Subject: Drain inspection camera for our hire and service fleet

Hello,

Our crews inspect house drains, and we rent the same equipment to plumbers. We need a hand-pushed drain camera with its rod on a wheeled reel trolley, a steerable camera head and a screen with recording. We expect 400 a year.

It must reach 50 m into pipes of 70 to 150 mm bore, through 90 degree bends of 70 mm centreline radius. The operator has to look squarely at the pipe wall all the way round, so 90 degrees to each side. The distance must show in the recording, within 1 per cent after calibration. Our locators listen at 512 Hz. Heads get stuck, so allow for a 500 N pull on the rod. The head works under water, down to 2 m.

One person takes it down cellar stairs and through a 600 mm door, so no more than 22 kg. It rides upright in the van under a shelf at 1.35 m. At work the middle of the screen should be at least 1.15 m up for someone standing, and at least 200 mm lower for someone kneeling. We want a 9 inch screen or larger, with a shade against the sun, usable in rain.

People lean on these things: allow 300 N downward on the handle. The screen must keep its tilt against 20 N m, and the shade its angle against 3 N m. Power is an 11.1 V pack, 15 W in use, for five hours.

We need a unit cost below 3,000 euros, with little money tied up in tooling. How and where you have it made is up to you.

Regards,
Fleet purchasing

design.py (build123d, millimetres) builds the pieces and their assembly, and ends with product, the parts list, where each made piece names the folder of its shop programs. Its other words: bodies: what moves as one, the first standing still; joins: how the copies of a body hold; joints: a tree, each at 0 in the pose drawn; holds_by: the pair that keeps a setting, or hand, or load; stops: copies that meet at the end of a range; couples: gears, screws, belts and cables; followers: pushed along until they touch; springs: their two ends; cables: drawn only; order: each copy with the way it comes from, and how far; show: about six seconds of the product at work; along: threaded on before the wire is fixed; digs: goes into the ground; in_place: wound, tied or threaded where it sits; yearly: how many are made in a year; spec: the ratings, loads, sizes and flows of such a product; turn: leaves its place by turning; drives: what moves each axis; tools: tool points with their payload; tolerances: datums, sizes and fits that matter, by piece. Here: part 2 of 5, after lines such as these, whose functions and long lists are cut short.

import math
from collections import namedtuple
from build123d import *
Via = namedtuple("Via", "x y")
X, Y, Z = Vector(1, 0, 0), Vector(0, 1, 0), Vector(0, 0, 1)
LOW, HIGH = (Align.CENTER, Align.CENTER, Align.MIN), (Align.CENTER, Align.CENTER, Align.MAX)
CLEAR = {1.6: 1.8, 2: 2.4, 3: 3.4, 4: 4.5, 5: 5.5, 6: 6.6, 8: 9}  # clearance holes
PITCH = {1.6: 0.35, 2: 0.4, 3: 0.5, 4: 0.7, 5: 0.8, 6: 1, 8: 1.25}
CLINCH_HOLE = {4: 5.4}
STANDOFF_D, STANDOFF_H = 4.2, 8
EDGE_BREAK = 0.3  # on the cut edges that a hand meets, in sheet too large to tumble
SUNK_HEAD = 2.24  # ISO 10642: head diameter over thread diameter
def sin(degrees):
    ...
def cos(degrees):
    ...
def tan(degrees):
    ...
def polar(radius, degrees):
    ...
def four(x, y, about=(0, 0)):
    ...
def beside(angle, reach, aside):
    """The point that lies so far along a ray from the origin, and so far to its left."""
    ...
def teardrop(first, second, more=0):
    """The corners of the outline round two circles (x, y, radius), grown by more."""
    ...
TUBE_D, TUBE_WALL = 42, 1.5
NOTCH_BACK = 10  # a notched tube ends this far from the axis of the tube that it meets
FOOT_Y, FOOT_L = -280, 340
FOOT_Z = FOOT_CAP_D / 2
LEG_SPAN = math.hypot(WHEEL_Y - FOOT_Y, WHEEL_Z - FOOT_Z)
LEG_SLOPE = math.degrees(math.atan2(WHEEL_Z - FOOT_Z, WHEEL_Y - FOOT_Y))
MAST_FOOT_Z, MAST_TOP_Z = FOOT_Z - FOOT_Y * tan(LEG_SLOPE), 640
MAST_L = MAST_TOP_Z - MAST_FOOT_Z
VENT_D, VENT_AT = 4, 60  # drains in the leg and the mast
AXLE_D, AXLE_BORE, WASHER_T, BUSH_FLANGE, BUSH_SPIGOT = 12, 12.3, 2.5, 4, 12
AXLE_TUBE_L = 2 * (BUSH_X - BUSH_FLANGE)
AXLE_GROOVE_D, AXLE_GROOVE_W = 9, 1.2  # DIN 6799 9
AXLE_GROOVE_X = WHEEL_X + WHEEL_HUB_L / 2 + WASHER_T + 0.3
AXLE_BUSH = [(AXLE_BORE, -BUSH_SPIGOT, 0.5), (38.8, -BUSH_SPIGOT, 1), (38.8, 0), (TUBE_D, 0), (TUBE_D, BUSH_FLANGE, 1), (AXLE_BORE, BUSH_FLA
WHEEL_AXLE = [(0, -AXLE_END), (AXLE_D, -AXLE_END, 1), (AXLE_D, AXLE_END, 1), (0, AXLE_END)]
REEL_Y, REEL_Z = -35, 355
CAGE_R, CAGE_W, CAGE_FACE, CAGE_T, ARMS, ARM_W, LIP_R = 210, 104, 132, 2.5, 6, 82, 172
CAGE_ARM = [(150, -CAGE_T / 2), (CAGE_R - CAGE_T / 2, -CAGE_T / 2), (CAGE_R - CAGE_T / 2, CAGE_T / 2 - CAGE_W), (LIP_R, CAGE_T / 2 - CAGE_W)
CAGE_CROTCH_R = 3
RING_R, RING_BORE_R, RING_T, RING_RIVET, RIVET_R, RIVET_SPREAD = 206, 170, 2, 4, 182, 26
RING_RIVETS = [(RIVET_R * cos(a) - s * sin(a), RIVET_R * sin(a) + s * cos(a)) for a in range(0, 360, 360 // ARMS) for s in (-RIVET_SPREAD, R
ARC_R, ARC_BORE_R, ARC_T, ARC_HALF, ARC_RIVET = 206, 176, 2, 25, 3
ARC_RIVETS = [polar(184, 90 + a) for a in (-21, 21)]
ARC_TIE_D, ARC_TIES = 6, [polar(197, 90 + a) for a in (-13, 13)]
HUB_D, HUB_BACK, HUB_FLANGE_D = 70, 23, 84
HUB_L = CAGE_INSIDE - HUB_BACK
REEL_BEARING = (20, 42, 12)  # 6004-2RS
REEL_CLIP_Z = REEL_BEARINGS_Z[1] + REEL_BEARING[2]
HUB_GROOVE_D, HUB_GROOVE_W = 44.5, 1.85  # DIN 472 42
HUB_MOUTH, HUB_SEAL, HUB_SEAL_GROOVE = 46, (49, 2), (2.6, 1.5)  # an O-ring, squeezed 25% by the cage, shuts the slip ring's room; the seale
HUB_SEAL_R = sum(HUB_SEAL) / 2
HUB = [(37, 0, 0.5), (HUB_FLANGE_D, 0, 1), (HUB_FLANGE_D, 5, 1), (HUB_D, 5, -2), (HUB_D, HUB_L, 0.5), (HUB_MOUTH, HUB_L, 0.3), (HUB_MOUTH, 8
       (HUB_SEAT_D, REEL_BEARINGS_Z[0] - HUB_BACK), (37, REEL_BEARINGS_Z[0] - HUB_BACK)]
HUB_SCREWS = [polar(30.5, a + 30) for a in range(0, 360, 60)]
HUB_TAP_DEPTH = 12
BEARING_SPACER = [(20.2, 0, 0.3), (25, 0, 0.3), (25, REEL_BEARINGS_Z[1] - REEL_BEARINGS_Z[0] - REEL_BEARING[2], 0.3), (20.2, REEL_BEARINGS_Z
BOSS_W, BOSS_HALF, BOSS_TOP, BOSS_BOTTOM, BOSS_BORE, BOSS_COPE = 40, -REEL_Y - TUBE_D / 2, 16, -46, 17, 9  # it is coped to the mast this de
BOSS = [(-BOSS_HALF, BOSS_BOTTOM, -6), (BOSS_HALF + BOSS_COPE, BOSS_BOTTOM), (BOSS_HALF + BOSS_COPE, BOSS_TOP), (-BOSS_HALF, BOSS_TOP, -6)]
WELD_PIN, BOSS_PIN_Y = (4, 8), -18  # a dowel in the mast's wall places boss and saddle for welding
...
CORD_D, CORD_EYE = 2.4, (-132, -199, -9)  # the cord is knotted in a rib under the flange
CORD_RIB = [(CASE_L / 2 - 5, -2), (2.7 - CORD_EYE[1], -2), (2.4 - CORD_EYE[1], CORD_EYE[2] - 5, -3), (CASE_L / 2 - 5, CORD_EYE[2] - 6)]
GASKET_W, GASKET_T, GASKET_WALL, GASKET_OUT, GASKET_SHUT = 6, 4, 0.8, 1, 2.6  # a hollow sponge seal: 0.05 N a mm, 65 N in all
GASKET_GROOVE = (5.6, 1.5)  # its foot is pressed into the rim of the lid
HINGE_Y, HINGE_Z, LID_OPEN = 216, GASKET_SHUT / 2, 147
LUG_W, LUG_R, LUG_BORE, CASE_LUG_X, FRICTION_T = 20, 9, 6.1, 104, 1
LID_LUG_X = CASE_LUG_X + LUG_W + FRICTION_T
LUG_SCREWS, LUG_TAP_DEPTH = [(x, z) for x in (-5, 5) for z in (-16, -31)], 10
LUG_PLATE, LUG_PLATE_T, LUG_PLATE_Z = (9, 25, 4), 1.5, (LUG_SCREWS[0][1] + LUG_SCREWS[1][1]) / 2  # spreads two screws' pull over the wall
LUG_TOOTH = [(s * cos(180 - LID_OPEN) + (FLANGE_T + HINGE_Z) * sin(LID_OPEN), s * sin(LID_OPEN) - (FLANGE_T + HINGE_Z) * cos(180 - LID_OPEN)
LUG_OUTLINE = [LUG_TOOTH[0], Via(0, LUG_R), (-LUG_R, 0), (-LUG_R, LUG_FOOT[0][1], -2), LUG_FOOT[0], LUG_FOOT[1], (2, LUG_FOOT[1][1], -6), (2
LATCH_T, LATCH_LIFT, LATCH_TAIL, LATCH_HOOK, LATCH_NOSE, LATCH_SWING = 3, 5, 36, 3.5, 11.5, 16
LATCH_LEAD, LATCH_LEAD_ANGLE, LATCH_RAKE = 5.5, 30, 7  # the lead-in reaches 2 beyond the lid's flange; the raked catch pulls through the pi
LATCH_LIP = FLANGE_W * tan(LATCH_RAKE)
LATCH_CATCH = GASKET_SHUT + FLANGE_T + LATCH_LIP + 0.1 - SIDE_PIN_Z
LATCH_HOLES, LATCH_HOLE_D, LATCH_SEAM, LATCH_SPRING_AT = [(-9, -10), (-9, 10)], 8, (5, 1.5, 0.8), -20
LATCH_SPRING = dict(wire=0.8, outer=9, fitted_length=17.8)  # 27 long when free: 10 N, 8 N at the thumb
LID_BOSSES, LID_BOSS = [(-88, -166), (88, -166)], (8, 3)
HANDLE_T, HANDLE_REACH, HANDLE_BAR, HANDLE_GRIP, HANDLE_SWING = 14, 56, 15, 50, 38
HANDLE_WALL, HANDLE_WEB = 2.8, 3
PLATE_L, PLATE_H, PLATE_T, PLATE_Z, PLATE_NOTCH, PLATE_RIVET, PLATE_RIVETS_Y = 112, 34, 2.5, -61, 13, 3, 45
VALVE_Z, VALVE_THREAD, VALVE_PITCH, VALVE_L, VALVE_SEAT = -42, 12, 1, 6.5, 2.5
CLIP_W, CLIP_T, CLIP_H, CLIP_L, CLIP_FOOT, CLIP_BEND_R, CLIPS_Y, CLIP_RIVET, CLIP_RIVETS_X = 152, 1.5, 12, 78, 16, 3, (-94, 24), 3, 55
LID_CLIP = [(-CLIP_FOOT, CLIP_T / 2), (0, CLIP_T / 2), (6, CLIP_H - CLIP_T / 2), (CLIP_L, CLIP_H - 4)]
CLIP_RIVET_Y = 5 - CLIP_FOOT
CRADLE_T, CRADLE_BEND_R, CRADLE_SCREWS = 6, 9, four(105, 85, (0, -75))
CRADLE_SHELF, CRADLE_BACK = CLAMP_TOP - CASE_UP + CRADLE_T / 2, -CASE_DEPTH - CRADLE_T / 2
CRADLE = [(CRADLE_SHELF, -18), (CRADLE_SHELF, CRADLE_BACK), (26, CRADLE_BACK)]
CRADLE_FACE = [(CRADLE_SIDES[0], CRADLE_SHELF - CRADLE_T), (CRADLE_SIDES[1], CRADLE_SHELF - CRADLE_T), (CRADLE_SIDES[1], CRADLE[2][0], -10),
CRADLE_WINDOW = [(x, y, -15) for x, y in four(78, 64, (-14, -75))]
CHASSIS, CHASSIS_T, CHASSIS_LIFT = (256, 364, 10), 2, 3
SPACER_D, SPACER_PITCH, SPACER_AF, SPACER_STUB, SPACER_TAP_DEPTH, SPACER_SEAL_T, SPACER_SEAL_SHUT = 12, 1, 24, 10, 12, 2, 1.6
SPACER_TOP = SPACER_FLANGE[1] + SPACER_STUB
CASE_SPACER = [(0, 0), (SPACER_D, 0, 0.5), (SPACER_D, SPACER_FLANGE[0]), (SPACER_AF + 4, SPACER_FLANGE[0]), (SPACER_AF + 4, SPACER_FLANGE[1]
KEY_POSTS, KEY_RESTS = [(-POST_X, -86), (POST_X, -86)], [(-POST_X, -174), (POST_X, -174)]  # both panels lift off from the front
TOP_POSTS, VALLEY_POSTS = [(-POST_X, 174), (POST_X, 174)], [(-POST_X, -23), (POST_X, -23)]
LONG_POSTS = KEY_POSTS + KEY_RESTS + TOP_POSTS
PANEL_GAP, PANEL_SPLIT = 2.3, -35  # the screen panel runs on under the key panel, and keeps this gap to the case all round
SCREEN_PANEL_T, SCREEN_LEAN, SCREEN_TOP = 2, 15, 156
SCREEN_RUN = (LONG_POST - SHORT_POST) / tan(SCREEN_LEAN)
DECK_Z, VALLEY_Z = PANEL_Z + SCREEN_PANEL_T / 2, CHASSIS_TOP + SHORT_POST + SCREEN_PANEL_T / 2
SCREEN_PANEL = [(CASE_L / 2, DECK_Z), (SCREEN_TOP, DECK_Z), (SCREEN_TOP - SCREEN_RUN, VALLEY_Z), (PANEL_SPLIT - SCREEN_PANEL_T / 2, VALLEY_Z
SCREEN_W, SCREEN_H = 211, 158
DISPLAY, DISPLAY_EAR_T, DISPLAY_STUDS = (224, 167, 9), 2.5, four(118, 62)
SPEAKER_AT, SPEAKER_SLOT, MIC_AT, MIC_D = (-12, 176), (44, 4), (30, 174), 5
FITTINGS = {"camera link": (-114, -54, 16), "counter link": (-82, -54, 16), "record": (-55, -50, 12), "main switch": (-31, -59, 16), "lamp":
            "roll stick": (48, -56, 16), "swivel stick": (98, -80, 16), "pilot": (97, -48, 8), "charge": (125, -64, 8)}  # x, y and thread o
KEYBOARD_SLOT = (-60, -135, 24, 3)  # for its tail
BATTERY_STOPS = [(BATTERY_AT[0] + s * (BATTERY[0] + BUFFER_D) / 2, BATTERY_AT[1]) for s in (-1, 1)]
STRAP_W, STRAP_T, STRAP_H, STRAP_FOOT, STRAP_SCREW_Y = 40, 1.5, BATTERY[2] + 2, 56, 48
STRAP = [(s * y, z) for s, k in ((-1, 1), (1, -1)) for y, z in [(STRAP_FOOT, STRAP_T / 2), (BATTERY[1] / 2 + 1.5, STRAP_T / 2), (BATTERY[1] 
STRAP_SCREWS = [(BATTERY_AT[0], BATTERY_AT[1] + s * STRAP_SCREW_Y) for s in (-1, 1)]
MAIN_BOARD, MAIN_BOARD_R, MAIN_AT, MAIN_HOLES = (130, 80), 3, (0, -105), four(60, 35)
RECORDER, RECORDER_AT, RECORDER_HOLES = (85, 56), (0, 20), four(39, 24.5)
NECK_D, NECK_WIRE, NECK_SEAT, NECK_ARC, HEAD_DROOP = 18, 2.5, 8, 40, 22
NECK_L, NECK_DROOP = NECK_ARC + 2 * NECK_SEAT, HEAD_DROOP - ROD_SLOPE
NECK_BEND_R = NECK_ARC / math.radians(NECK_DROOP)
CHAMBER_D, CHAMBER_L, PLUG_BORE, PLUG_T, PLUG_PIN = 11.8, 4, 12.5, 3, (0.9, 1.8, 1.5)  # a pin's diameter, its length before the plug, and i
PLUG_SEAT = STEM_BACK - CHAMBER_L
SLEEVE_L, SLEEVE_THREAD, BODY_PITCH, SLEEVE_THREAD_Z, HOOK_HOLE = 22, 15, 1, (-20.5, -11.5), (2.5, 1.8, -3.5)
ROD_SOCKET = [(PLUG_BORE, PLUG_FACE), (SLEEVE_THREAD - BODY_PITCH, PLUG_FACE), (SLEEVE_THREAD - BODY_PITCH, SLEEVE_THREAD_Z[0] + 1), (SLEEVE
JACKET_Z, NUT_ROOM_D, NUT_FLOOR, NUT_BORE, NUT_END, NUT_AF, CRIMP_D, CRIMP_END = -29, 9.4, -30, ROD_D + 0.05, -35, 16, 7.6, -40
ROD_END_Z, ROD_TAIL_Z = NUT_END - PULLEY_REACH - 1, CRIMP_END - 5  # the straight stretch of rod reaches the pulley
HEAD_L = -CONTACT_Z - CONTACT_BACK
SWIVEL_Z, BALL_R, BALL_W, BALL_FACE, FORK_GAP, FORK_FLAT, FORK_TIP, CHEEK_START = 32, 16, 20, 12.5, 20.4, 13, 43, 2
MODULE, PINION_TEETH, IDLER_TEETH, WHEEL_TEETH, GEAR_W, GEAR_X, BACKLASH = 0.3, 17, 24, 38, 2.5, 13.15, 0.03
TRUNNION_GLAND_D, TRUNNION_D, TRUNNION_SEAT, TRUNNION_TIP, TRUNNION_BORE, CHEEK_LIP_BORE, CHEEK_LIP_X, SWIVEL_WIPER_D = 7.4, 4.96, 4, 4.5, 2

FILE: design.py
BALL_SIDE_D = 2 * math.sqrt(BALL_R**2 - BALL_W**2 / 4)
BALL = [(TRUNNION_SEAT, -BALL_W / 2), (BALL_SIDE_D, -BALL_W / 2), Via(2 * BALL_R, 0), (BALL_SIDE_D, BALL_W / 2), (TRUNNION_SEAT, BALL_W / 2)]
BEZEL_THREAD, BEZEL_PITCH, BEZEL_SEAT, WINDOW_SEAT, LAMP_SEAT = 18, 0.5, 9.35, 7.8, 5.1
BEZEL_THREAD_END = BEZEL_SEAT + 2.2 * BEZEL_PITCH
BALL_BORES = [(BEZEL_THREAD - BEZEL_PITCH, BEZEL_SEAT), (16.6, WINDOW_SEAT), (14.2, LAMP_SEAT)]  # diameter and floor of the seats for bezel, window and lamp board
# Camera and lamp board do not touch. Each is bonded to the ball with 0.1 of heat-conducting epoxy: the camera all round in a pocket, the board with its copper underside on the ledge
CAMERA_W, CAMERA_L, LENS_D, LENS_L, CAMERA_Z, BOND = 8, 4.6, 6.4, 2.4, 4.4, 0.1
CAMERA_POCKET, CAMERA_FLOOR, CAMERA_RELIEF_D, CAMERA_RELIEFS = CAMERA_W + 2 * BOND, CAMERA_Z - CAMERA_L - BOND, 2, four(3.6, 3.6)
LAMP_LEAD_R, LAMP_WAY_W, LAMP_WAY_FLOOR = 4.7, 2.5, -2.5  # the lamps' leads pass behind the camera and up both its sides
HOOD_D, HOOD_BORE, HOOD_T = 7.4, 3.4, 1.5  # a ring of black foam, squeezed by a third between lens and window, is wide enough to stop all that the pane's two faces throw back from the lamps
WINDOW_D, WINDOW_T = 15, 1.5  # its O-ring is squeezed 20% between its rim and the ball
WINDOW_TOP = WINDOW_SEAT + WINDOW_T
BEZEL_TOP, BEZEL_SLOT = BALL_FACE + 0.8, (1.5, 0.7)  # the slot takes a blade
BEZEL = [(13, BEZEL_SEAT), (BEZEL_THREAD - 0.7, BEZEL_SEAT), (BEZEL_THREAD - 0.7, BEZEL_THREAD_END + 0.1), (BEZEL_THREAD, BEZEL_THREAD_END + 0.45), (BEZEL_THREAD, BEZEL_TOP, 0.35), (15.6, BEZEL_TOP),
         (13, BEZEL_TOP - 1.3)]
LAMP_BOARD_D, LAMP_BOARD_BORE, LAMP_BOARD_T = 14, 6.6, 0.8


def at(point, axis=Z, across=None):
    """A place whose z runs along axis, and whose x along across."""
    return Location(Plane(point, x_dir=across, z_dir=axis))


LEG = at((0, FOOT_Y, FOOT_Z), X, (0, cos(LEG_SLOPE), sin(LEG_SLOPE)))
REEL = at((0, REEL_Y, REEL_Z), X, Y)
GUIDE = at((ROD_X, GUIDE_Y, GUIDE_Z), X, Y)
CLAMP = Pos(CLAMP_X, 0, ARM_Z) * Rot(TILT, 0, 0) * at((0, 0, 0), X, Y)
CONSOLE = Pos(CASE_X, 0, ARM_Z) * Rot(90 + TILT, 0, 0) * Pos(0, CASE_UP, CASE_OUT)
LID = CONSOLE * Pos(0, HINGE_Y, HINGE_Z) * Rot(-LID_OPEN, 0, 0) * Pos(0, -HINGE_Y, HINGE_Z) * Rot(0, 180, 0)
SCREEN = Pos(0, SCREEN_TOP - SCREEN_RUN / 2, (DECK_Z + VALLEY_Z) / 2) * Rot(SCREEN_LEAN, 0, 0)  # the middle of the window, in the console
NECK = GUIDE * at((*on_rod(NUT_END), 0), (-cos(ROD_SLOPE), -sin(ROD_SLOPE), 0), Z)


def along_neck(length):
    """The place on the neck's drooping centre line at that length from the rod sleeve."""
    bent = min(max(length - NECK_SEAT, 0), NECK_ARC)
    return Pos(0, -NECK_BEND_R, NECK_SEAT) * Rot(NECK_DROOP * bent / NECK_ARC, 0, 0) * Pos(0, NECK_BEND_R, length - NECK_SEAT - bent)


HEAD = NECK * along_neck(NECK_L + HEAD_L)
FITTING = HEAD * at((0, 0, -HEAD_L), -Z, X)
EYE = HEAD * Pos(0, 0, SWIVEL_Z)
ON_ARM = at((*ANCHOR_AT, TAIL_Z), -Y, -X)  # the anchor, in the reel: z runs from the rod into it, and x toward the hub
ANCHOR = REEL * ON_ARM
TAIL_CENTRE = (ANCHOR_AT[0] - TAIL_BEND_R, ANCHOR_AT[1] - ROD_TAIL_Z)
TAIL_CLIP_WAY = Vector(TAIL_CLIP_RIVET) - Vector(TAIL_CENTRE)
TAIL_CLIP_REACH = TAIL_BEND_R - TAIL_CLIP_WAY.length


def end_wall(x, z):
    """The place on the outside of a shell's hinge wall, with z pointing out."""
    return at((x, CASE_L / 2 + z * tan(DRAFT), z), (0, cos(DRAFT), -sin(DRAFT)), X)


def side_wall(y, z):
    """The place on the outside of the case's latch wall, with z pointing out."""
    return at((CASE_W / 2 + z * tan(DRAFT), y, z), (cos(DRAFT), 0, -sin(DRAFT)), Y)


# ---- Sketches


def edges_through(corners):
    """The lines and arcs of a closed outline."""
    runs = []
    for before, corner, after in zip([corners[-1], *corners], corners, [*corners[1:], corners[0]]):
        here, size = Vector(corner[:2]), corner[2] if len(corner) > 2 else 0
        back, on = (Vector(before[:2]) - here).normalized(), (Vector(after[:2]) - here).normalized()
        half = back.get_angle(on) / 2
        if size > 0:
            runs += [(here + back * size, False), (here + on * size, False)]
        elif size < 0:
            reach = -size / tan(half)
            runs += [(here + back * reach, False), (here + (back + on).normalized() * (size - size / sin(half)), True), (here + on * reach, False)]
        else:
            runs.append((here, isinstance(corner, Via)))
    edges = []
    for (a, bent), (b, via), (c, _) in zip(runs, runs[1:] + runs[:1], runs[2:] + runs[:2]):
        if via:
            edges.append(Edge.make_three_point_arc(a, b, c))
        elif not bent and (b - a).length > 1e-6:
            edges.append(Edge.make_line(a, b))
    return edges


def outline(corners):
    """A flat face inside those corners, looking up."""
    face = Face(Wire(edges_through(corners)))
    return face if face.normal_at().Z > 0 else -face


def halved(corners):
    return [Via(c[0] / 2, c[1]) if isinstance(c, Via) else (c[0] / 2, *c[1:]) for c in corners]


def half_section(corners):
    """Half the section of a turned piece, ready to revolve about z."""
    return Plane.XZ * outline(halved(corners))


def groove(floor_d, start, end, mouth_d):
    return half_section([(floor_d, start), (mouth_d, start), (mouth_d, end), (floor_d, end)])


def bent_section(middle, thickness, radius, lining=0):
    """The section of a sheet that is folded along the corners of its middle line, with a lining on its left."""
    points = [Vector(p) for p in middle]
    ways = [(b - a).normalized() for a, b in zip(points, points[1:])]
    sides = {thickness / 2 + lining: [], -thickness / 2: []}
    for point, come, go in zip(points, [ways[0], *ways], [*ways, ways[-1]]):
        left, turn = Z.cross(come + go) / (1 + come.dot(go)), come.cross(go).Z
        for aside, corners in sides.items():
            corner = point + left * aside
            corners.append((corner.X, corner.Y, math.copysign(1, turn) * aside - radius - thickness / 2 if abs(turn) > 1e-6 else 0))
    left, right = sides.values()
    return outline(left + right[::-1])


def cut_edges(sheet, face):
    """The edges where the side of a folded sheet that this face lies on meets the cut."""
    side, rim, bounds = [face], [], [(f, set(f.edges())) for f in sheet.faces()]
    for here in side:
        for edge in here.edges():
            other = next(f for f, edges in bounds if edge in edges and f != here)
            if here.normal_at(edge @ 0.5).get_angle(other.normal_at(edge @ 0.5)) > 45:
                rim.append(edge)
            elif other not in side:
                side.append(other)
    return rim


def band(middle, out, width):
    """The face of a groove that runs round the outline middle(out)."""
    return Face(middle(out + width / 2).outer_wire(), [middle(out - width / 2).outer_wire()])


def gear_outline(teeth):
    """Involute teeth of 20 degrees, the first along x."""
    pitch = MODULE * teeth / 2
    base, root, tip = pitch * cos(20), pitch - 1.25 * MODULE, pitch + MODULE
    involute = lambda r: math.degrees(math.sqrt(r * r / base**2 - 1) - math.acos(base / r))
    half = lambda r: math.degrees((math.pi * MODULE / 2 - BACKLASH) / (2 * pitch)) + involute(pitch) - involute(max(r, base))
    low = max(base, root + 0.05)
    corners = []
    for angle in (360 * k / teeth for k in range(teeth)):
        flank = lambda side: [polar(root, angle + side * half(root)), polar(low, angle + side * half(low)), Via(*polar(pitch, angle + side * half(pitch))), polar(tip, angle + side * half(tip))]
        corners += flank(-1) + flank(1)[::-1]
    return outline(corners)


def bore(place, diameter, depth):
    """The room of a flat-bottomed hole that goes down from a place."""
    return Solid.make_cylinder(diameter / 2, depth, Plane(place * Pos(0, 0, -depth)))


def tapped(place, thread, depth):
    """The room of a blind thread, with the tap drill's hole and point below it."""
    core, deep = thread - PITCH[thread], depth + 1.6 * PITCH[thread]
    section = half_section([(0, 0), (thread, 0), (thread, -depth), (core, -depth), (core, -deep), (0, -deep - core / 2 * tan(31))])
    return place * Solid.revolve(section, 360, Axis.Z)


def sunk(place, thread, depth):
    """The room of a countersunk clearance hole."""
    head, hole = thread * SUNK_HEAD, CLEAR[thread]
    return place * Solid.revolve(half_section([(0, 0), (head, 0), (hole, (hole - head) / 2), (hole, -depth), (0, -depth)]), 360, Axis.Z)


# ---- Trolley


def make_foot_tube():
    with BuildPart() as tube:
        with BuildSketch(Plane.YZ):
            Circle(TUBE_D / 2)
            Circle(TUBE_D / 2 - TUBE_WALL, mode=Mode.SUBTRACT)
        extrude(amount=FOOT_L / 2, both=True)
    return tube.part


def make_axle_tube():
    with BuildPart() as tube:
        with BuildSketch(Plane.YZ):
            Circle(TUBE_D / 2)
            Circle(TUBE_D / 2 - TUBE_WALL, mode=Mode.SUBTRACT)
        extrude(amount=AXLE_TUBE_L / 2, both=True)
    return tube.part


def make_leg():
    with BuildPart() as leg:
        with BuildSketch(Plane.YZ.offset(NOTCH_BACK)):
            Circle(TUBE_D / 2)
            Circle(TUBE_D / 2 - TUBE_WALL, mode=Mode.SUBTRACT)
        extrude(amount=LEG_SPAN - 2 * NOTCH_BACK)
        with Locations((0, 0), (LEG_SPAN, 0)):
            Hole(TUBE_D / 2, TUBE_D)  # notches for the foot and the axle tube
        add(bore(at((VENT_AT, -TUBE_D / 2, 0), -Y), VENT_D, 5), mode=Mode.SUBTRACT)
    return leg.part


MAST_HOLES = [(at(way * TUBE_D / 2 + Z * z, way), diameter, 4) for way, z, diameter in (
    (Y, MAST_L - COLLAR_H / 2, CLEAR[KEY_SCREW]), (Y, VENT_AT, VENT_D), (Y, GAS_FOOT_Z - SPRING_FOOT_H / 2 - MAST_FOOT_Z, CLEAR[SPRING_FOOT_SCREW]), (-Y, REEL_Z + BOSS_PIN_Y - MAST_FOOT_Z, WELD_PIN[0] + 0.1), (-X, GUIDE_Z + SADDLE_PIN[1] - MAST_FOOT_Z, WELD_PIN[0] + 0.1))]


def make_lower_mast():
    on_leg = at((0, 0, 0), (0, -sin(LEG_SLOPE), cos(LEG_SLOPE)), X)
    with BuildPart() as mast:
        with BuildSketch():
            Circle(TUBE_D / 2)
            Circle(TUBE_D / 2 - TUBE_WALL, mode=Mode.SUBTRACT)
        extrude(amount=MAST_L)
        split(bisect_by=Plane(on_leg).offset(NOTCH_BACK))
        with Locations(on_leg):
            Cylinder(TUBE_D / 2, 2 * TUBE_D, rotation=(90, 0, 0), mode=Mode.SUBTRACT)  # notch for the leg
        with BuildSketch(Plane.YZ):
            with Locations((0, MAST_L)):
                SlotOverall(2 * SLIT_L, SLIT_W, rotation=90)  # lets the collar squeeze the liner
        extrude(amount=-TUBE_D, mode=Mode.SUBTRACT)
        add([bore(*hole) for hole in MAST_HOLES], mode=Mode.SUBTRACT)
    return mast.part


def make_axle_bush():
    with BuildPart() as bush:
        revolve(half_section(AXLE_BUSH), Axis.Z)
    return bush.part


def make_wheel_axle():
    with BuildPart() as axle:
        revolve(half_section(WHEEL_AXLE), Axis.Z)
        for side in (-1, 1):
            revolve(groove(AXLE_GROOVE_D, side * AXLE_GROOVE_X, side * (AXLE_GROOVE_X + AXLE_GROOVE_W), 2 * AXLE_D), Axis.Z, mode=Mode.SUBTRACT)
    return axle.part


def make_reel_boss():
    with BuildPart() as boss:
        extrude(outline(BOSS), BOSS_W / 2, both=True)
        with Locations((-REEL_Y, 0)):
            Cylinder(TUBE_D / 2, 4 * BOSS_W, rotation=(90, 0, 0), mode=Mode.SUBTRACT)  # cope for the mast
        Hole(BOSS_BORE / 2)
        add(bore(at((BOSS_HALF + 1, BOSS_PIN_Y, 0), X), WELD_PIN[0], WELD_PIN_SEAT + 1), mode=Mode.SUBTRACT)
        with Locations((0, -BRAKE_R, BOSS_W / 2)):
            CounterBoreHole(BRAKE_THREAD / 2, BRAKE_BORE / 2, BOSS_W / 2 - BRAKE_FLOOR)
    return boss.part


def make_guide_saddle():
    with BuildPart() as saddle:
        extrude(outline(SADDLE), SADDLE_T)
        with Locations(*GUIDE_BOLTS):
            Hole(6 / 2)  # M6
        with Locations((*SADDLE_PIN, SADDLE_FLOOR + TUBE_D / 2)):
            Cylinder(TUBE_D / 2, 2 * TUBE_D, rotation=(90, 0, 0), mode=Mode.SUBTRACT)  # cope for the mast
        with Locations(SADDLE_PIN):
            Hole(WELD_PIN[0] / 2)
    return saddle.part


# ---- Reel


def make_stub_axle():
    with BuildPart() as axle:
        revolve(half_section(STUB_AXLE), Axis.Z)
        revolve(groove(*STUB_RELIEF, 2 * STUB_THREAD), Axis.Z, mode=Mode.SUBTRACT)
        revolve(groove(STUB_GROOVE_D, REEL_CLIP_Z, REEL_CLIP_Z + STUB_GROOVE_W, 2 * STUB_THREAD), Axis.Z, mode=Mode.SUBTRACT)
    return axle.part


def make_axle_nut():
    with BuildPart() as nut:
        with BuildSketch():
            RegularPolygon(AXLE_NUT_AF / 2, 6, major_radius=False)
        extrude(amount=AXLE_NUT_L)
        revolve(half_section(AXLE_NUT), Axis.Z, mode=Mode.INTERSECT)
    return nut.part


def round_face(radius):
    return Face(Wire.make_circle(radius))


HUB_GLAND = at((HUB_GLAND_R, 0, TAIL_Z - HUB_BACK), X)


def make_hub():
    with BuildPart() as hub:
        revolve(half_section(HUB), Axis.Z)
        revolve(groove(HUB_GROOVE_D, REEL_CLIP_Z - HUB_BACK, REEL_CLIP_Z - HUB_BACK + HUB_GROOVE_W, REEL_BEARING[0]), Axis.Z, mode=Mode.SUBTRACT)
        extrude(Pos(0, 0, HUB_L) * band(round_face, HUB_SEAL_R, HUB_SEAL_GROOVE[0]), HUB_SEAL_GROOVE[1], dir=-Z, mode=Mode.SUBTRACT)
        add([tapped(Pos(x, y, HUB_L), 4, HUB_TAP_DEPTH) for x, y in HUB_SCREWS], mode=Mode.SUBTRACT)
        add([bore(HUB_GLAND * Pos(0, 0, 2), HUB_GLAND_SEAT_D, 2), bore(HUB_GLAND, GLAND_THREAD, HUB_GLAND_R / 2)], mode=Mode.SUBTRACT)  # M12 x 1.5
    return hub.part


ANCHOR_GLAND = at((ANCHOR_W / 2, 0, ANCHOR_GLAND_Z), X)
ANCHOR_ROOM = [(0, ANCHOR_END - ANCHOR_WALL), (CHAMBER_D, ANCHOR_END - ANCHOR_WALL), (CHAMBER_D, PLUG_SEAT), (PLUG_BORE, PLUG_SEAT), *ROD_SOCKET[:-1], (SLEEVE_THREAD + 0.1, -SLEEVE_L), (0, -SLEEVE_L)]
ANCHOR_TAP_DEPTH = GLAND_L + 1.5 * GLAND_PITCH


def make_rod_anchor():
    with BuildPart() as anchor:
        with Locations((0, 0, ANCHOR_END)):
            Box(ANCHOR_W, ANCHOR_H, ANCHOR_END + SLEEVE_L, align=HIGH)
        revolve(half_section(ANCHOR_ROOM), Axis.Z, mode=Mode.SUBTRACT)
        add(bore(Pos(0, 0, SLEEVE_THREAD_Z[1]), SLEEVE_THREAD, SLEEVE_THREAD_Z[1] - SLEEVE_THREAD_Z[0]), mode=Mode.SUBTRACT)  # M15 x 1
        chamfer(anchor.faces().sort_by(Axis.Z)[0].inner_wires()[0].edges(), 0.3)
        add([bore(ANCHOR_GLAND, GLAND_THREAD, ANCHOR_TAP_DEPTH), bore(ANCHOR_GLAND, GLAND_THREAD - GLAND_PITCH, ANCHOR_W / 2)], mode=Mode.SUBTRACT)  # M12 x 1.5
        add([bore(at((x, ANCHOR_H / 2, z), Y), CLEAR[ANCHOR_STUD[0]], ANCHOR_H) for x, z in ANCHOR_STUDS], mode=Mode.SUBTRACT)
    return anchor.part


def make_bearing_spacer():
    with BuildPart() as spacer:
        revolve(half_section(BEARING_SPACER), Axis.Z)
    return spacer.part


def star(reach):
    """The six arms of the cage, flat, out to that radius."""
    crotch = ARM_W / 2 / tan(180 / ARMS)
    arm = [(reach, -ARM_W / 2, 0), (reach, ARM_W / 2, 0), (crotch, ARM_W / 2, -CAGE_CROTCH_R)]
    return outline([(x * cos(a) - y * sin(a), x * sin(a) + y * cos(a), r) for a in range(0, 360, 360 // ARMS) for x, y, r in arm])


STUD_HOLES = [tuple((ON_ARM * Pos(x, 0, z)).position)[:2] for x, z in ANCHOR_STUDS]
CAGE_HOLES = [(CLEAR[4], HUB_SCREWS + COVER_SCREWS + CAPSULE_SCREWS), (ANCHOR_STUD[0], STUD_HOLES), (ARC_RIVET + 0.1, [*ARC_RIVETS, TAIL_CLIP_RIVET])]


def make_cage():
    with BuildPart() as cage:
        extrude(star(CAGE_ARM[0][0]), -CAGE_T)
        for angle in range(0, 360, 360 // ARMS):
            extrude(Rot(0, 0, angle) * (Plane.XZ * bent_section(CAGE_ARM, CAGE_T, CAGE_T)), ARM_W / 2, both=True)
        chamfer([edge for face in cage.faces().sort_by(SortBy.AREA)[-2:] for edge in cut_edges(cage.part, face)], EDGE_BREAK)
        for diameter, places in CAGE_HOLES:
            with Locations(*places):
                Hole(diameter / 2, 2 * CAGE_T)
        with Locations(*[(x, y, -CAGE_W) for x, y in RING_RIVETS]):
            Hole((RING_RIVET + 0.1) / 2, 2 * CAGE_T)
    return cage.part


def make_rear_ring():
    with BuildPart() as ring:
        with BuildSketch():
            Circle(RING_R)
            Circle(RING_BORE_R, mode=Mode.SUBTRACT)
            with Locations(*RING_RIVETS):
                Circle((RING_RIVET + 0.1) / 2, mode=Mode.SUBTRACT)
        extrude(amount=RING_T)
    return ring.part

def make_arc_plate():
    with BuildPart() as plate:
        extrude(outline([polar(ARC_BORE_R, 90 - ARC_HALF), polar(ARC_R - 4, 90 - ARC_HALF), polar(ARC_R, 92 - ARC_HALF), Via(0, ARC_R), polar(ARC_R, 88 + ARC_HALF), polar(ARC_R - 4, 90 + ARC_HALF),
                         polar(ARC_BORE_R, 90 + ARC_HALF), Via(0, ARC_BORE_R)]), ARC_T)
        with Locations(*ARC_RIVETS):
            Hole((ARC_RIVET + 0.1) / 2)
        with Locations(*ARC_TIES):
            Hole(ARC_TIE_D / 2)  # an elastic tie through these keeps the first turn in its corner
    return plate.part


def make_hub_cover():
    with BuildPart() as cover:
        revolve(half_section(HUB_COVER), Axis.Z)
        add([tapped(at((x, y, 0), -Z), 4, COVER_TAP_DEPTH) for x, y in COVER_SCREWS], mode=Mode.SUBTRACT)
    return cover.part


def make_brake_seat():
    with BuildPart() as seat:
        revolve(half_section(BRAKE_SEAT), Axis.Z)
    return seat.part


def make_brake_plunger():
    with BuildPart() as plunger:
        revolve(half_section(BRAKE_PLUNGER), Axis.Z)
    return plunger.part


def make_brake_pad():
    with BuildPart() as pad:
        Cylinder(BRAKE_PAD_D / 2, BRAKE_PAD_T, align=LOW)
    return pad.part


def coil_spring(wire, outer, fitted_length, **_):
    with BuildPart() as spring:
        Cylinder(outer / 2, fitted_length, align=LOW)
        Hole(outer / 2 - wire)
    return spring.part


def make_brake_spring():
    return coil_spring(**BRAKE_SPRING)


def make_pinch_spring():
    return coil_spring(**PINCH_SPRING)


def make_latch_spring():
    return coil_spring(**LATCH_SPRING)


# ---- Rod guide

CHANNEL = [on_rod(along, side * half) for side in (-1, 1) for along, half in ((-6, CHANNEL_W / 2), (CHANNEL_FLARE[0], CHANNEL_W / 2), (CHANNEL_FLARE[1], CHANNEL_W))[::-side]]
MOUTH = [on_rod(-GUIDE_L, -MOUTH_W / 2), on_rod(0, -MOUTH_W / 2, -3), on_rod(0, MOUTH_W / 2, -3), on_rod(-GUIDE_L, MOUTH_W / 2)]
MOUTH_GAP = [on_rod(along, up, -3) for along, up in four(MOUTH_GAP_L / 2, MOUTH_GAP_W / 2, (-MOUTH_GAP_L / 2, -MOUTH_W / 2))]
THROAT = [on_rod(-6, -THROAT_W), on_rod(THROAT_L, -THROAT_W, -3), on_rod(THROAT_L, THROAT_W / 2, -3), on_rod(-6, THROAT_W / 2)]
GUIDE_ROOMS = [(COUNTER_AT, COUNTER_ROOM_D, COUNTER_ROOM), (ROLLER_AT, ROLLER_ROOM_D, ROLLER_ROOM)]
PINCH_POCKET = Pos(PINCH_AT) * outline(teardrop(*PINCH_ARM, PINCH_GAP))
PINCH_HOLE = at((PINCH_SPRING_AT[0], -GUIDE_H / 2, PINCH_SPRING_Z), -Y)


def sensor_room(out=0):
    length, width, radius = SENSOR_ROOM
    return outline([(x, y, -radius - out) for x, y in four(length / 2 + out, width / 2 + out, SENSOR_ROOM_AT)])


def make_guide_body():
    with BuildPart() as body:
        extrude(Pos(0, 0, GUIDE_T) * outline(GUIDE_OUTLINE), -GUIDE_ARM_T)
        fillet(body.edges().group_by(Axis.Z)[-1], GUIDE_EDGE_R)
        with BuildPart():
            block = extrude(outline(GUIDE_BLOCK), GUIDE_T - GUIDE_ARM_T)
            chamfer(block.edges().group_by(Axis.Z)[0], GUIDE_SEAM)
        extrude(outline(GUIDE_WINDOW), GUIDE_T, mode=Mode.SUBTRACT)
        extrude(outline(CHANNEL), CHANNEL_W / 2, mode=Mode.SUBTRACT)
        extrude(outline(THROAT), THROAT_W / 2, mode=Mode.SUBTRACT)
        extrude(outline(MOUTH), MOUTH_W / 2, mode=Mode.SUBTRACT)
        with Locations((COUNTER_AT[0], -GUIDE_H / 2)):
            Box(DRAIN[0], GUIDE_H, DRAIN[1], align=LOW, mode=Mode.SUBTRACT)  # drains the wheel's room
        for place, diameter, depth in [*GUIDE_ROOMS, *[(place, PINCH_PIN, start + length + 0.6) for place, start, length in PINCH_PINS]]:
            with Locations(place):
                Hole(diameter / 2, depth)
        add([tapped(at((x, y, 0), -Z), 4, GUIDE_TAP_DEPTH) for x, y in GUIDE_SCREWS], mode=Mode.SUBTRACT)
        add([sunk(at((x, y, GUIDE_T - GUIDE_ARM_T), -Z), 6, GUIDE_ARM_T) for x, y in GUIDE_BOLTS], mode=Mode.SUBTRACT)
        with Locations(PULLEY_AT):
            Hole(PULLEY_SCREW[2] / 2)
    return body.part


def make_guide_back():
    with BuildPart() as back:
        extrude(outline(GUIDE_BLOCK), -GUIDE_BACK_T)
        chamfer(back.edges().group_by(Axis.Z)[-1] + back.edges().group_by(Axis.Z)[0], GUIDE_SEAM)
        extrude(outline(CHANNEL), -CHANNEL_W / 2, mode=Mode.SUBTRACT)
        extrude(outline(THROAT), -THROAT_W / 2, mode=Mode.SUBTRACT)
        extrude(outline(MOUTH), -MOUTH_W / 2, mode=Mode.SUBTRACT)
        extrude(PINCH_POCKET, -PINCH_ROOM, mode=Mode.SUBTRACT)
        extrude(outline(MOUTH_GAP), -MOUTH_W / 2, mode=Mode.SUBTRACT)
        extrude(Pos(0, 0, -GUIDE_BACK_T) * sensor_room(), SENSOR_DEPTH, mode=Mode.SUBTRACT)
        extrude(Pos(0, 0, -GUIDE_BACK_T) * band(sensor_room, SENSOR_SEAL_OUT, SENSOR_GROOVE[0]), SENSOR_GROOVE[1], dir=Z, mode=Mode.SUBTRACT)
        for place, diameter, depth in [*GUIDE_ROOMS, *[(place, PINCH_PIN + 0.05, 1 - start) for place, start, _ in PINCH_PINS]]:
            with Locations(place):
                Hole(diameter / 2, depth)
        with Locations(*GUIDE_SCREWS):
            Hole(CLEAR[4] / 2)
        add([bore(PINCH_HOLE, PINCH_SCREW - PITCH[PINCH_SCREW], GUIDE_H / 2 + PINCH_SPRING_AT[1]), bore(PINCH_HOLE, PINCH_SCREW, PINCH_TAP_DEPTH)], mode=Mode.SUBTRACT)
        add([tapped(at((x, y, SENSOR_DEPTH - GUIDE_BACK_T), -Z), 2, SENSOR_TAP_DEPTH) for x, y in SENSOR_TAPS], mode=Mode.SUBTRACT)
    return back.part


def make_guide_cover():
    with BuildPart() as cover:
        with BuildSketch():
            RectangleRounded(*GUIDE_COVER)
        extrude(amount=GUIDE_COVER_T)
        with Locations(*GUIDE_SCREWS):
            Hole(CLEAR[4] / 2)
        with Locations(GLAND_AT):
            Hole(GLAND_HOLE / 2)
    return cover.part


def make_counter_wheel():
    with BuildPart() as wheel:
        revolve(half_section(COUNTER_WHEEL), Axis.Z)  # the rim is knurled
    return wheel.part


def make_pinch_arm():
    pivot, eye = PINCH_ARM
    with BuildPart() as arm:
        extrude(outline(teardrop(pivot, eye)), PINCH_T)
        Cylinder(pivot[2], PINCH_ARM_H, align=LOW)
        Hole((PINCH_PIN + 0.05) / 2)
        with Locations(eye[:2]):
            Hole(COUNTER_BUSH[1] / 2)
    return arm.part


def make_pinch_roller():
    with BuildPart() as roller:
        revolve(half_section(PINCH_ROLLER), Axis.Z)
    return roller.part


def make_pulley():
    with BuildPart() as pulley:
        revolve(half_section(PULLEY), Axis.Z)
        revolve(groove(PULLEY_CORE_D, PULLEY_FLANGE - PULLEY_W / 2, PULLEY_W / 2 - PULLEY_FLANGE, 2 * PULLEY_D), Axis.Z, mode=Mode.SUBTRACT)
    return pulley.part


def make_counter_board():
    with BuildPart() as board:
        with BuildSketch():
            RectangleRounded(*SENSOR_BOARD, SENSOR_BOARD_R)
            with Locations(*SENSOR_SCREWS):
                Circle(2.2 / 2, mode=Mode.SUBTRACT)
        extrude(amount=SENSOR_BOARD_T)
    return board.part


# ---- Mast, grip and cradle

KEY_SLOT_Z = COLLAR_Z - UPPER_BOTTOM_Z + (KEY_SLOT_W - KEY_SCREW) / 2
KEY_SLOT_L = MAST_TRAVEL - (KEY_SLOT_W - KEY_SCREW)


def make_upper_mast():
    with BuildPart() as mast:
        with BuildSketch():
            Circle(UPPER_D / 2)
            Circle(UPPER_D / 2 - UPPER_WALL, mode=Mode.SUBTRACT)
        extrude(amount=UPPER_L)
        with BuildSketch(Plane.XZ):
            with Locations((0, KEY_SLOT_Z + KEY_SLOT_L / 2)):
                SlotCenterToCenter(KEY_SLOT_L, KEY_SLOT_W, rotation=90)  # the key screw runs here and ends the travel
        extrude(amount=-UPPER_D, mode=Mode.SUBTRACT)
    return mast.part


def make_side_arm():
    with BuildPart() as arm:
        with BuildSketch(Plane.YZ.offset(SIDE_ARM_START)):
            Circle(SIDE_ARM_D / 2)
            Circle(SIDE_ARM_D / 2 - SIDE_ARM_WALL, mode=Mode.SUBTRACT)
        extrude(amount=SIDE_ARM_END - SIDE_ARM_START)
        Hole(UPPER_D / 2, SIDE_ARM_D)  # notch for the mast
        with Locations((STOP_PIN_X, 0)):
            Hole(STOP_PIN[0] / 2, SIDE_ARM_D)
    return arm.part


def make_arm_plug():
    with BuildPart() as plug:
        revolve(half_section(ARM_PLUG), Axis.Z)
    return plug.part


def make_mast_plug():
    with BuildPart() as plug:
        revolve(half_section(MAST_PLUG), Axis.Z)
        add(tapped(at((0, 0, -MAST_PLUG_L), -Z), GAS_ROD_D, GAS_STUD + 1), mode=Mode.SUBTRACT)
    return plug.part


def make_spring_foot():
    with BuildPart() as foot:
        Cylinder(SPRING_FOOT_D / 2, SPRING_FOOT_H, align=HIGH)
        with Locations((0, SPRING_FOOT_FRONT, 0)):
            Box(SPRING_FOOT_W, SPRING_FOOT_D, SPRING_FOOT_H, align=(Align.CENTER, Align.MIN, Align.MAX), mode=Mode.INTERSECT)
        Hole(GAS_ROD_D / 2)  # M8
        add(tapped(at((0, SPRING_FOOT_D / 2, -SPRING_FOOT_H / 2), Y), SPRING_FOOT_SCREW, SPRING_FOOT_TAP_DEPTH), mode=Mode.SUBTRACT)
    return foot.part


def make_end_cap():
    with BuildPart() as cap:
        revolve(half_section(END_CAP), Axis.Z)
    return cap.part


def make_mast_liner():
    with BuildPart() as liner:
        revolve(half_section(LINER), Axis.Z)
        with Locations((-TUBE_D / 2, 0)):
            Box(TUBE_D / 2, SLIT_W, 3 * LINER_L, mode=Mode.SUBTRACT)  # slit from end to end, it follows the raw tubes
        add(bore(at((0, TUBE_D / 2, -COLLAR_H / 2), Y), CLEAR[KEY_SCREW], 6), mode=Mode.SUBTRACT)
    return liner.part


COLLAR_SEAT = at((COLLAR_SCREW_X, COLLAR_SEAT_Y, 0), Y, -Z)
COLLAR_TAPS = [(at(way * COLLAR_D / 2, way), thread) for way, thread in ((Y, KEY_SCREW), (Vector(polar(1, COLLAR_SET_ANGLE)), COLLAR_SET_SCREW))]


def make_collar():
    with BuildPart() as collar:
        revolve(half_section(COLLAR), Axis.Z)
        with Locations((-COLLAR_D / 2, 0)):
            Box(COLLAR_D / 2, SLIT_W, COLLAR_H, mode=Mode.SUBTRACT)
        add([bore(COLLAR_SEAT * Pos(0, 0, 20), COLLAR_SPOT_D, 20), bore(COLLAR_SEAT, CLEAR[COLLAR_SCREW], COLLAR_SEAT_Y), bore(COLLAR_SEAT, COLLAR_SCREW, 40)], mode=Mode.SUBTRACT)
        add([bore(place, thread, 15) for place, thread in COLLAR_TAPS], mode=Mode.SUBTRACT)
    return collar.part


def stop_room():
    """The sector in which the stop pin of the side arm ends the tilt."""
    first, last, half = 90 - TILT, 90 + TILT_BACK, STOP_PIN[0] / 2
    return outline([beside(first, 0, -half), (*beside(first, STOP_ROOM_R, -half), -2), (*polar(STOP_ROOM_R + 2.5, (first + last) / 2), -20), (*beside(last, STOP_ROOM_R, half), -2), beside(last, 0, half)])


def make_tilt_clamp():
    with BuildPart() as clamp:
        extrude(outline(CLAMP_OUTLINE), CLAMP_T)
        Hole(CLAMP_BORE / 2)
        with Locations((-CLAMP_R, 0)):
            Box(2 * CLAMP_R, CLAMP_SLIT, CLAMP_T, align=LOW, mode=Mode.SUBTRACT)
        extrude(stop_room(), STOP_ROOM, mode=Mode.SUBTRACT)
        add(bore(at((CLAMP_SCREW_X, CLAMP_SEAT, CLAMP_T / 2), -Y), CLEAR[CLAMP_SCREW], -CLAMP_SEAT), mode=Mode.SUBTRACT)
        add(tapped(at((CLAMP_SCREW_X, 0, CLAMP_T / 2), -Y), CLAMP_SCREW, CLAMP_TAP_DEPTH), mode=Mode.SUBTRACT)
        add([tapped(at((x, CLAMP_TOP, CLAMP_T / 2), Y), 6, CLAMP_BOLT_DEPTH) for x in CLAMP_BOLTS], mode=Mode.SUBTRACT)
    return clamp.part


SHELF_BOLTS = [(CLAMP_X + CLAMP_T / 2 - CASE_X, CRADLE_SHELF + CRADLE_T / 2, -CASE_OUT - x) for x in CLAMP_BOLTS]


def make_cradle():
    with BuildPart() as cradle:
        extrude(Plane.YZ * bent_section(CRADLE, CRADLE_T, CRADLE_BEND_R), CASE_W / 2, both=True)
        extrude(outline(CRADLE_FACE), -2 * CASE_DEPTH, mode=Mode.INTERSECT)
        extrude(outline(CRADLE_WINDOW), -2 * CASE_DEPTH, mode=Mode.SUBTRACT)
        with Locations(*CRADLE_SCREWS):
            Hole(CLEAR[6] / 2, 2 * CASE_DEPTH)
        add([bore(at(p, Y), CLEAR[6], CRADLE_T) for p in SHELF_BOLTS], mode=Mode.SUBTRACT)
    return cradle.part


# ---- Console


def tub(depth, wall=0, edge=CASE_EDGE_R):
    """The outside of a case shell of that depth or, with its wall, the room inside."""
    with BuildPart() as body:
        with BuildSketch():
            RectangleRounded(CASE_W - 2 * wall, CASE_L - 2 * wall, CASE_R - wall)
        extrude(amount=wall - depth, taper=DRAFT)
        if edge:
            fillet(body.edges().group_by(Axis.Z)[0], edge - wall)
    return body.part


def flange():
    with BuildPart() as rim:
        with BuildSketch():
            RectangleRounded(CASE_W + 2 * FLANGE_W, CASE_L + 2 * FLANGE_W, CASE_R + FLANGE_W)
        extrude(amount=-FLANGE_T, taper=DRAFT)
    return rim.part


def rib(y, corners):
    """An upright rib with that side view, which thins both ways from the rim."""
    thin = lambda z: RIB_T / 2 - abs(z) * tan(RIB_DRAFT)
    with BuildPart() as blade:
        extrude(Plane.XZ.offset(-y) * outline(corners), RIB_T, both=True)
        extrude(Plane.YZ * outline([(y + side * thin(z), z) for side in (-1, 1) for z in (-CASE_DEPTH, 0, CASE_DEPTH)[::side]]), CASE_W, both=True, mode=Mode.INTERSECT)
    return blade.part


def guard(side, depth):
    """Side view of a rib that stands beside a latch or the handle."""
    root = CASE_W / 2 - CASE_WALL - 4
    return [(side * root, 0), (side * RIB_OUT, 0), (side * (RIB_OUT - depth * tan(DRAFT)), -depth, -8), (side * root, -depth - 1)]


def knuckle(side):
    """Side view of a knuckle; those of case and lid mesh when it is shut, and the lock pin goes through the lowest."""
    root = CASE_W / 2 - CASE_WALL - 1
    return [(side * root, 0), (side * (KNUCKLE_X - KNUCKLE_R), 0), (side * (KNUCKLE_X - KNUCKLE_R), HINGE_Z), Via(side * KNUCKLE_X, HINGE_Z + KNUCKLE_R), (side * (KNUCKLE_X + KNUCKLE_R), HINGE_Z),
            (side * (KNUCKLE_X + KNUCKLE_R - 0.2), -6), (side * root, -24)]


def lock_hole(side, shift):
    return at((side * KNUCKLE_X, shift - KNUCKLES[-1] - RIB_T / 2, HINGE_Z), -Y, Z), LOCK_HOLE, KNUCKLES[-1] - KNUCKLES[-2] + 2 * RIB_T


CASE_HOLES = [*[(end_wall(side * CASE_LUG_X + x, z), CLEAR[4], CASE_WALL + 1) for side in (-1, 1) for x, z in LUG_SCREWS],
              *[(at((SIDE_PIN_X, y + math.copysign(RIB_T / 2, y), SIDE_PIN_Z), math.copysign(1, y) * Y), SIDE_PIN_D - 0.05, RIB_T + 1) for y in sorted(LATCH_RIBS + HANDLE_RIBS, key=abs, reverse=True)],
              *[(side_wall(side * PLATE_RIVETS_Y, PLATE_Z), PLATE_RIVET + 0.1, CASE_WALL + 1) for side in (-1, 1)],
              lock_hole(-1, 0), (at(Vector(CORD_EYE) - X * RIB_T / 2, -X), CORD_D + 0.2, RIB_T + 1), (side_wall(0, VALVE_Z), VALVE_THREAD, CASE_WALL + 1)]
LID_LUG_SCREWS = [(side * (LID_LUG_X + x), z) for side in (-1, 1) for x, z in LUG_SCREWS if x < 0]
CLIP_RIVETS = [(side * CLIP_RIVETS_X, y + CLIP_RIVET_Y) for y in CLIPS_Y for side in (-1, 1)]
LID_HOLES = [*[(end_wall(x, z), CLEAR[4], CASE_WALL + 1) for x, z in LID_LUG_SCREWS], *[(at((x, y, -LID_DEPTH), -Z), CLIP_RIVET + 0.1, CASE_WALL + 1) for x, y in CLIP_RIVETS]]


def gasket_line(out=0):
    return outline([(x, y, -CASE_R - GASKET_OUT - out) for x, y in four(CASE_W / 2 + GASKET_OUT + out, CASE_L / 2 + GASKET_OUT + out)])


def make_case():
    with BuildPart() as case:
        add([tub(CASE_DEPTH), flange()])
        add([rib(y, guard(1, CASE_DEPTH - 10)) for y in LATCH_RIBS])
        add([rib(y, guard(1, CASE_DEPTH - 22)) for y in HANDLE_RIBS])
        add([rib(side * y, knuckle(-1)) for side in (-1, 1) for y in KNUCKLES])
        add(rib(CORD_EYE[0], CORD_RIB).rotate(Axis.Z, -90))
        add(tub(CASE_DEPTH, CASE_WALL), mode=Mode.SUBTRACT)
        add([bore(at((x, y, -CASE_DEPTH), -Z), SPACER_D + 0.5, CASE_WALL) for x, y in CRADLE_SCREWS], mode=Mode.SUBTRACT)
        add([bore(*hole) for hole in CASE_HOLES], mode=Mode.SUBTRACT)
    return case.part


def make_lid():
    lip = [(-CASE_W / 2 + 1, 1 - FLANGE_T), (-CASE_W / 2 + 1, -FLANGE_T), (-CASE_W / 2, -FLANGE_T), (0.1 - FLANGE_X, -FLANGE_T - LATCH_LIP), (0.1 - FLANGE_X, 1 - FLANGE_T)]
    place, diameter, depth = lock_hole(1, KNUCKLE_SHIFT)
    with BuildPart() as lid:
        add([tub(LID_DEPTH), flange()])
        add([rib(y, guard(-1, LID_DEPTH - 10)) for y in LATCH_RIBS])
        add([rib(side * (y - KNUCKLE_SHIFT), knuckle(1)) for side in (-1, 1) for y in KNUCKLES])
        for side in (-1, 1):
            extrude(Plane.XZ.offset(side * LATCH_Y) * outline(lip), (LATCH_W + RIB_T) / 2, both=True)  # the latches catch behind these lips
        add(tub(LID_DEPTH, CASE_WALL), mode=Mode.SUBTRACT)
        extrude(band(gasket_line, 0, GASKET_GROOVE[0]), GASKET_GROOVE[1], dir=-Z, mode=Mode.SUBTRACT)
        with Locations(*[(x, y, CASE_WALL - LID_DEPTH) for x, y in LID_BOSSES]):
            Cone(LID_BOSS[0] / 2, LID_BOSS[0] / 2 - 0.5, LID_BOSS[1], align=LOW)
        add([bore(*hole) for hole in LID_HOLES], mode=Mode.SUBTRACT)
        with BuildSketch(Plane(place)):
            with Locations((sum(LOCK_SLOT) / 2, 0)):
                SlotCenterToCenter(LOCK_SLOT[1] - LOCK_SLOT[0], diameter)
        extrude(amount=-depth, mode=Mode.SUBTRACT)
    return lid.part


def make_lid_gasket():
    rim = gasket_line().outer_wire()
    section = lambda wall: outline([(wall - GASKET_W / 2, wall), (GASKET_W / 2 - wall, wall), (GASKET_W / 2 - wall, GASKET_T - wall, wall - 2.5), (wall - GASKET_W / 2, GASKET_T - wall, wall - 2.5)])
    across = Plane(rim @ 0, x_dir=Z.cross(rim % 0), z_dir=rim % 0)
    with BuildPart() as gasket:
        sweep(across * section(0), rim)
        extrude(band(gasket_line, 0, GASKET_W), GASKET_GROOVE[1], dir=-Z)
        sweep(across * section(GASKET_WALL), rim, mode=Mode.SUBTRACT)
        add(bore(at((0, CASE_L / 2 + GASKET_OUT - GASKET_W, GASKET_T / 2), -Y), 1, GASKET_W), mode=Mode.SUBTRACT)  # lets the air out
    return gasket.part


def make_lid_clip():
    with BuildPart() as clip:
        extrude(Plane.YZ * bent_section(LID_CLIP, CLIP_T, CLIP_BEND_R), CLIP_W / 2, both=True)
        with Locations(*[(side * CLIP_RIVETS_X, CLIP_RIVET_Y) for side in (-1, 1)]):
            Hole((CLIP_RIVET + 0.1) / 2, 2 * CLIP_T)
    return clip.part


LUG_TAPS = [at((CASE_L / 2 - HINGE_Y + z * tan(DRAFT), z - HINGE_Z, x), (-cos(DRAFT), sin(DRAFT), 0)) for x, z in LUG_SCREWS]


def lug_outline():
    with BuildSketch() as side:
        add(outline(LUG_OUTLINE))
        fillet(side.vertices().sort_by_distance(LUG_TOOTH[0])[0], 2.1)
    return side.face()


def make_hinge_lug():
    with BuildPart() as lug:
        extrude(lug_outline(), LUG_W / 2, both=True)  # its tooth meets the other shell's flange, and stops the lid
        Hole(LUG_BORE / 2)
        add([tapped(place, 4, LUG_TAP_DEPTH) for place in LUG_TAPS], mode=Mode.SUBTRACT)
    return lug.part


def make_lug_plate():
    with BuildPart() as plate:
        with BuildSketch():
            RectangleRounded(*LUG_PLATE)
            with Locations(*[(0, z - LUG_PLATE_Z) for _, z in LUG_SCREWS[:2]]):
                Circle(CLEAR[4] / 2, mode=Mode.SUBTRACT)
        extrude(amount=LUG_PLATE_T)
    return plate.part


def make_latch():
    """A rocker latch; x runs toward the lid, and z away from the case."""
    tip, cheek, edge = LATCH_CATCH + LATCH_NOSE, LATCH_W / 2 - LATCH_T / 2 - 0.2, FLANGE_X - SIDE_PIN_X
    low, lead = edge - LATCH_HOOK, tip - 1 - LATCH_LEAD / tan(LATCH_LEAD_ANGLE)
    hook = [(LATCH_CATCH, LATCH_LIFT), (LATCH_CATCH, edge), (LATCH_CATCH - LATCH_HOOK * tan(LATCH_RAKE), low), (lead, low), (tip - 1, low + LATCH_LEAD), (tip - 1, LATCH_LIFT)]
    with BuildPart() as latch:
        with BuildSketch(Plane.XY.offset(LATCH_LIFT)):
            with Locations(((tip - LATCH_TAIL) / 2, 0)):
                RectangleRounded(tip + LATCH_TAIL, LATCH_W, 2)
        extrude(amount=LATCH_T, taper=DRAFT)
        chamfer(latch.edges().group_by(Axis.Z)[-1], 1)
        with BuildSketch(Plane.XY.offset(LATCH_LIFT)):
            with Locations(*[((LATCH_CATCH - LATCH_TAIL) / 2 + 4.5, side * cheek) for side in (-1, 1)]):
                Rectangle(LATCH_CATCH + LATCH_TAIL - 7, LATCH_T)  # the cheeks run into the hook
        extrude(amount=edge - LATCH_LIFT + 0.3, taper=1)
        extrude(Plane.XZ * outline(hook), LATCH_W / 2 - 1, both=True)
        with Locations((LATCH_SPRING_AT, 0, LATCH_LIFT)):
            Cone(2.7, 3, 7, align=HIGH)  # guides the spring
            Cone(1.4, 1.2, 7, align=HIGH, mode=Mode.SUBTRACT)
        with Locations(*[(x, y, LATCH_LIFT) for x, y in LATCH_HOLES]):
            Hole(LATCH_HOLE_D / 2, LATCH_T)
        with Locations((LATCH_SEAM[0], 0, LATCH_LIFT + LATCH_T)):
            Box(LATCH_SEAM[1], LATCH_W, LATCH_SEAM[2], align=HIGH, mode=Mode.SUBTRACT)
        add([bore(at((0, side * LATCH_W / 2, 0), side * Y), SIDE_PIN_D + 0.2, LATCH_T + 2) for side in (-1, 1)], mode=Mode.SUBTRACT)
    return latch.part


def make_handle():
    """Two rims on a web, with a window in each foot for the pin."""
    near, far, back = *HANDLE_FOOT, -HANDLE_T / 2
    outer = [(back, far, -3.5), (26, far, -20), (HANDLE_REACH, HANDLE_GRIP + 8, -25)]
    inner = [(HANDLE_REACH - HANDLE_BAR, HANDLE_GRIP, -10), (26, near, -8), (back, near, -3.5)]
    flipped = lambda corners: [(c[0], -c[1], *c[2:]) for c in reversed(corners)]
    side_view = outline((outer + flipped(outer) + flipped(inner) + inner)[::-1])
    with BuildPart() as handle:
        extrude(side_view, HANDLE_T / 2, taper=1)
        pocket = Face(side_view.outer_wire().offset_2d(-HANDLE_WALL))
        extrude(Pos(0, 0, HANDLE_T / 2) * pocket, (HANDLE_T - HANDLE_WEB) / 2, dir=-Z, taper=1, mode=Mode.SUBTRACT)
        with BuildSketch():
            with Locations(*[(0, side * (near + far) / 2) for side in (-1, 1)]):
                RectangleRounded(HANDLE_T - 2 * HANDLE_WALL - 1, far - near - 2 * HANDLE_WALL - 0.6, 1)
        extrude(amount=HANDLE_WEB, mode=Mode.SUBTRACT)
        mirror(about=Plane.XY)
        add([bore(at((0, side * far, 0), side * Y), SIDE_PIN_D + 0.3, far - near + 1) for side in (-1, 1)], mode=Mode.SUBTRACT)
    return handle.part


def make_side_pin():
    with BuildPart() as pin:
        Cylinder(SIDE_PIN_D / 2, SIDE_PIN_Y[1] - SIDE_PIN_Y[0], align=LOW)
    return pin.part

def make_type_plate():
    with BuildPart() as plate:
        with BuildSketch():
            RectangleRounded(PLATE_L, PLATE_H, 4)
            with Locations((0, VALVE_Z - PLATE_Z)):
                Circle(PLATE_NOTCH, mode=Mode.SUBTRACT)
            with Locations((-PLATE_RIVETS_Y, 0), (PLATE_RIVETS_Y, 0)):
                Circle((PLATE_RIVET + 0.1) / 2, mode=Mode.SUBTRACT)
        extrude(amount=PLATE_T)
    return plate.part


STANDOFFS = [(x + MAIN_AT[0], y + MAIN_AT[1]) for x, y in MAIN_HOLES] + [(x + RECORDER_AT[0], y + RECORDER_AT[1]) for x, y in RECORDER_HOLES]


def make_chassis():
    with BuildPart() as chassis:
        with BuildSketch():
            RectangleRounded(*CHASSIS)
        extrude(amount=CHASSIS_T)
        for diameter, places in ((SPACER_D + 0.2, CRADLE_SCREWS), (CLINCH_HOLE[4], STRAP_SCREWS), (STANDOFF_D, STANDOFFS + BATTERY_STOPS), (CLEAR[4], LONG_POSTS + VALLEY_POSTS)):
            with Locations(*places):
                Hole(diameter / 2)
    return chassis.part


def make_case_spacer():
    with BuildPart() as spacer:
        with BuildSketch():
            RegularPolygon(SPACER_AF / 2, 6, major_radius=False)
        extrude(amount=SPACER_TOP)
        revolve(half_section(CASE_SPACER), Axis.Z, mode=Mode.INTERSECT)
        add(tapped(at((0, 0, 0), -Z), 6, SPACER_TAP_DEPTH), mode=Mode.SUBTRACT)
    return spacer.part


def make_battery_strap():
    with BuildPart() as strap:
        extrude(Plane.YZ * bent_section(STRAP, STRAP_T, STRAP_T), STRAP_W / 2, both=True)
        with Locations((0, -STRAP_SCREW_Y), (0, STRAP_SCREW_Y)):
            Hole(CLEAR[4] / 2, 2 * STRAP_T)
    return strap.part


KEY_HOLES = [*[((x, y), thread + 0.2) for x, y, thread in FITTINGS.values()], *[(place, CLEAR[4]) for place in KEY_POSTS]]


def make_screen_panel():
    with BuildPart() as panel:
        extrude(Plane.YZ * bent_section(SCREEN_PANEL, SCREEN_PANEL_T, SCREEN_PANEL_T), CASE_W / 2, both=True)
        add(tub(CASE_DEPTH, CASE_WALL + PANEL_GAP, 0), mode=Mode.INTERSECT)
        with BuildSketch(Plane(SCREEN)):
            RectangleRounded(SCREEN_W + 1, SCREEN_H + 1, 1)
        extrude(amount=SCREEN_PANEL_T, both=True, mode=Mode.SUBTRACT)
        chamfer(cut_edges(panel.part, panel.faces().sort_by(Axis.Z)[-1]), EDGE_BREAK)
        with BuildSketch(Plane(SCREEN)):
            with Locations(*DISPLAY_STUDS):
                Circle(3 / 2)
        extrude(amount=SCREEN_PANEL_T, both=True, mode=Mode.SUBTRACT)
        with BuildSketch():
            with Locations(SPEAKER_AT):
                SlotOverall(*SPEAKER_SLOT)
            with Locations(KEYBOARD_SLOT[:2]):
                SlotOverall(*KEYBOARD_SLOT[2:])
            for place, diameter in [(MIC_AT, MIC_D), *KEY_HOLES, *[(place, CLEAR[4]) for place in TOP_POSTS + VALLEY_POSTS]]:
                with Locations(place):
                    Circle(diameter / 2)
        extrude(amount=-CASE_DEPTH, mode=Mode.SUBTRACT)
    return panel.part
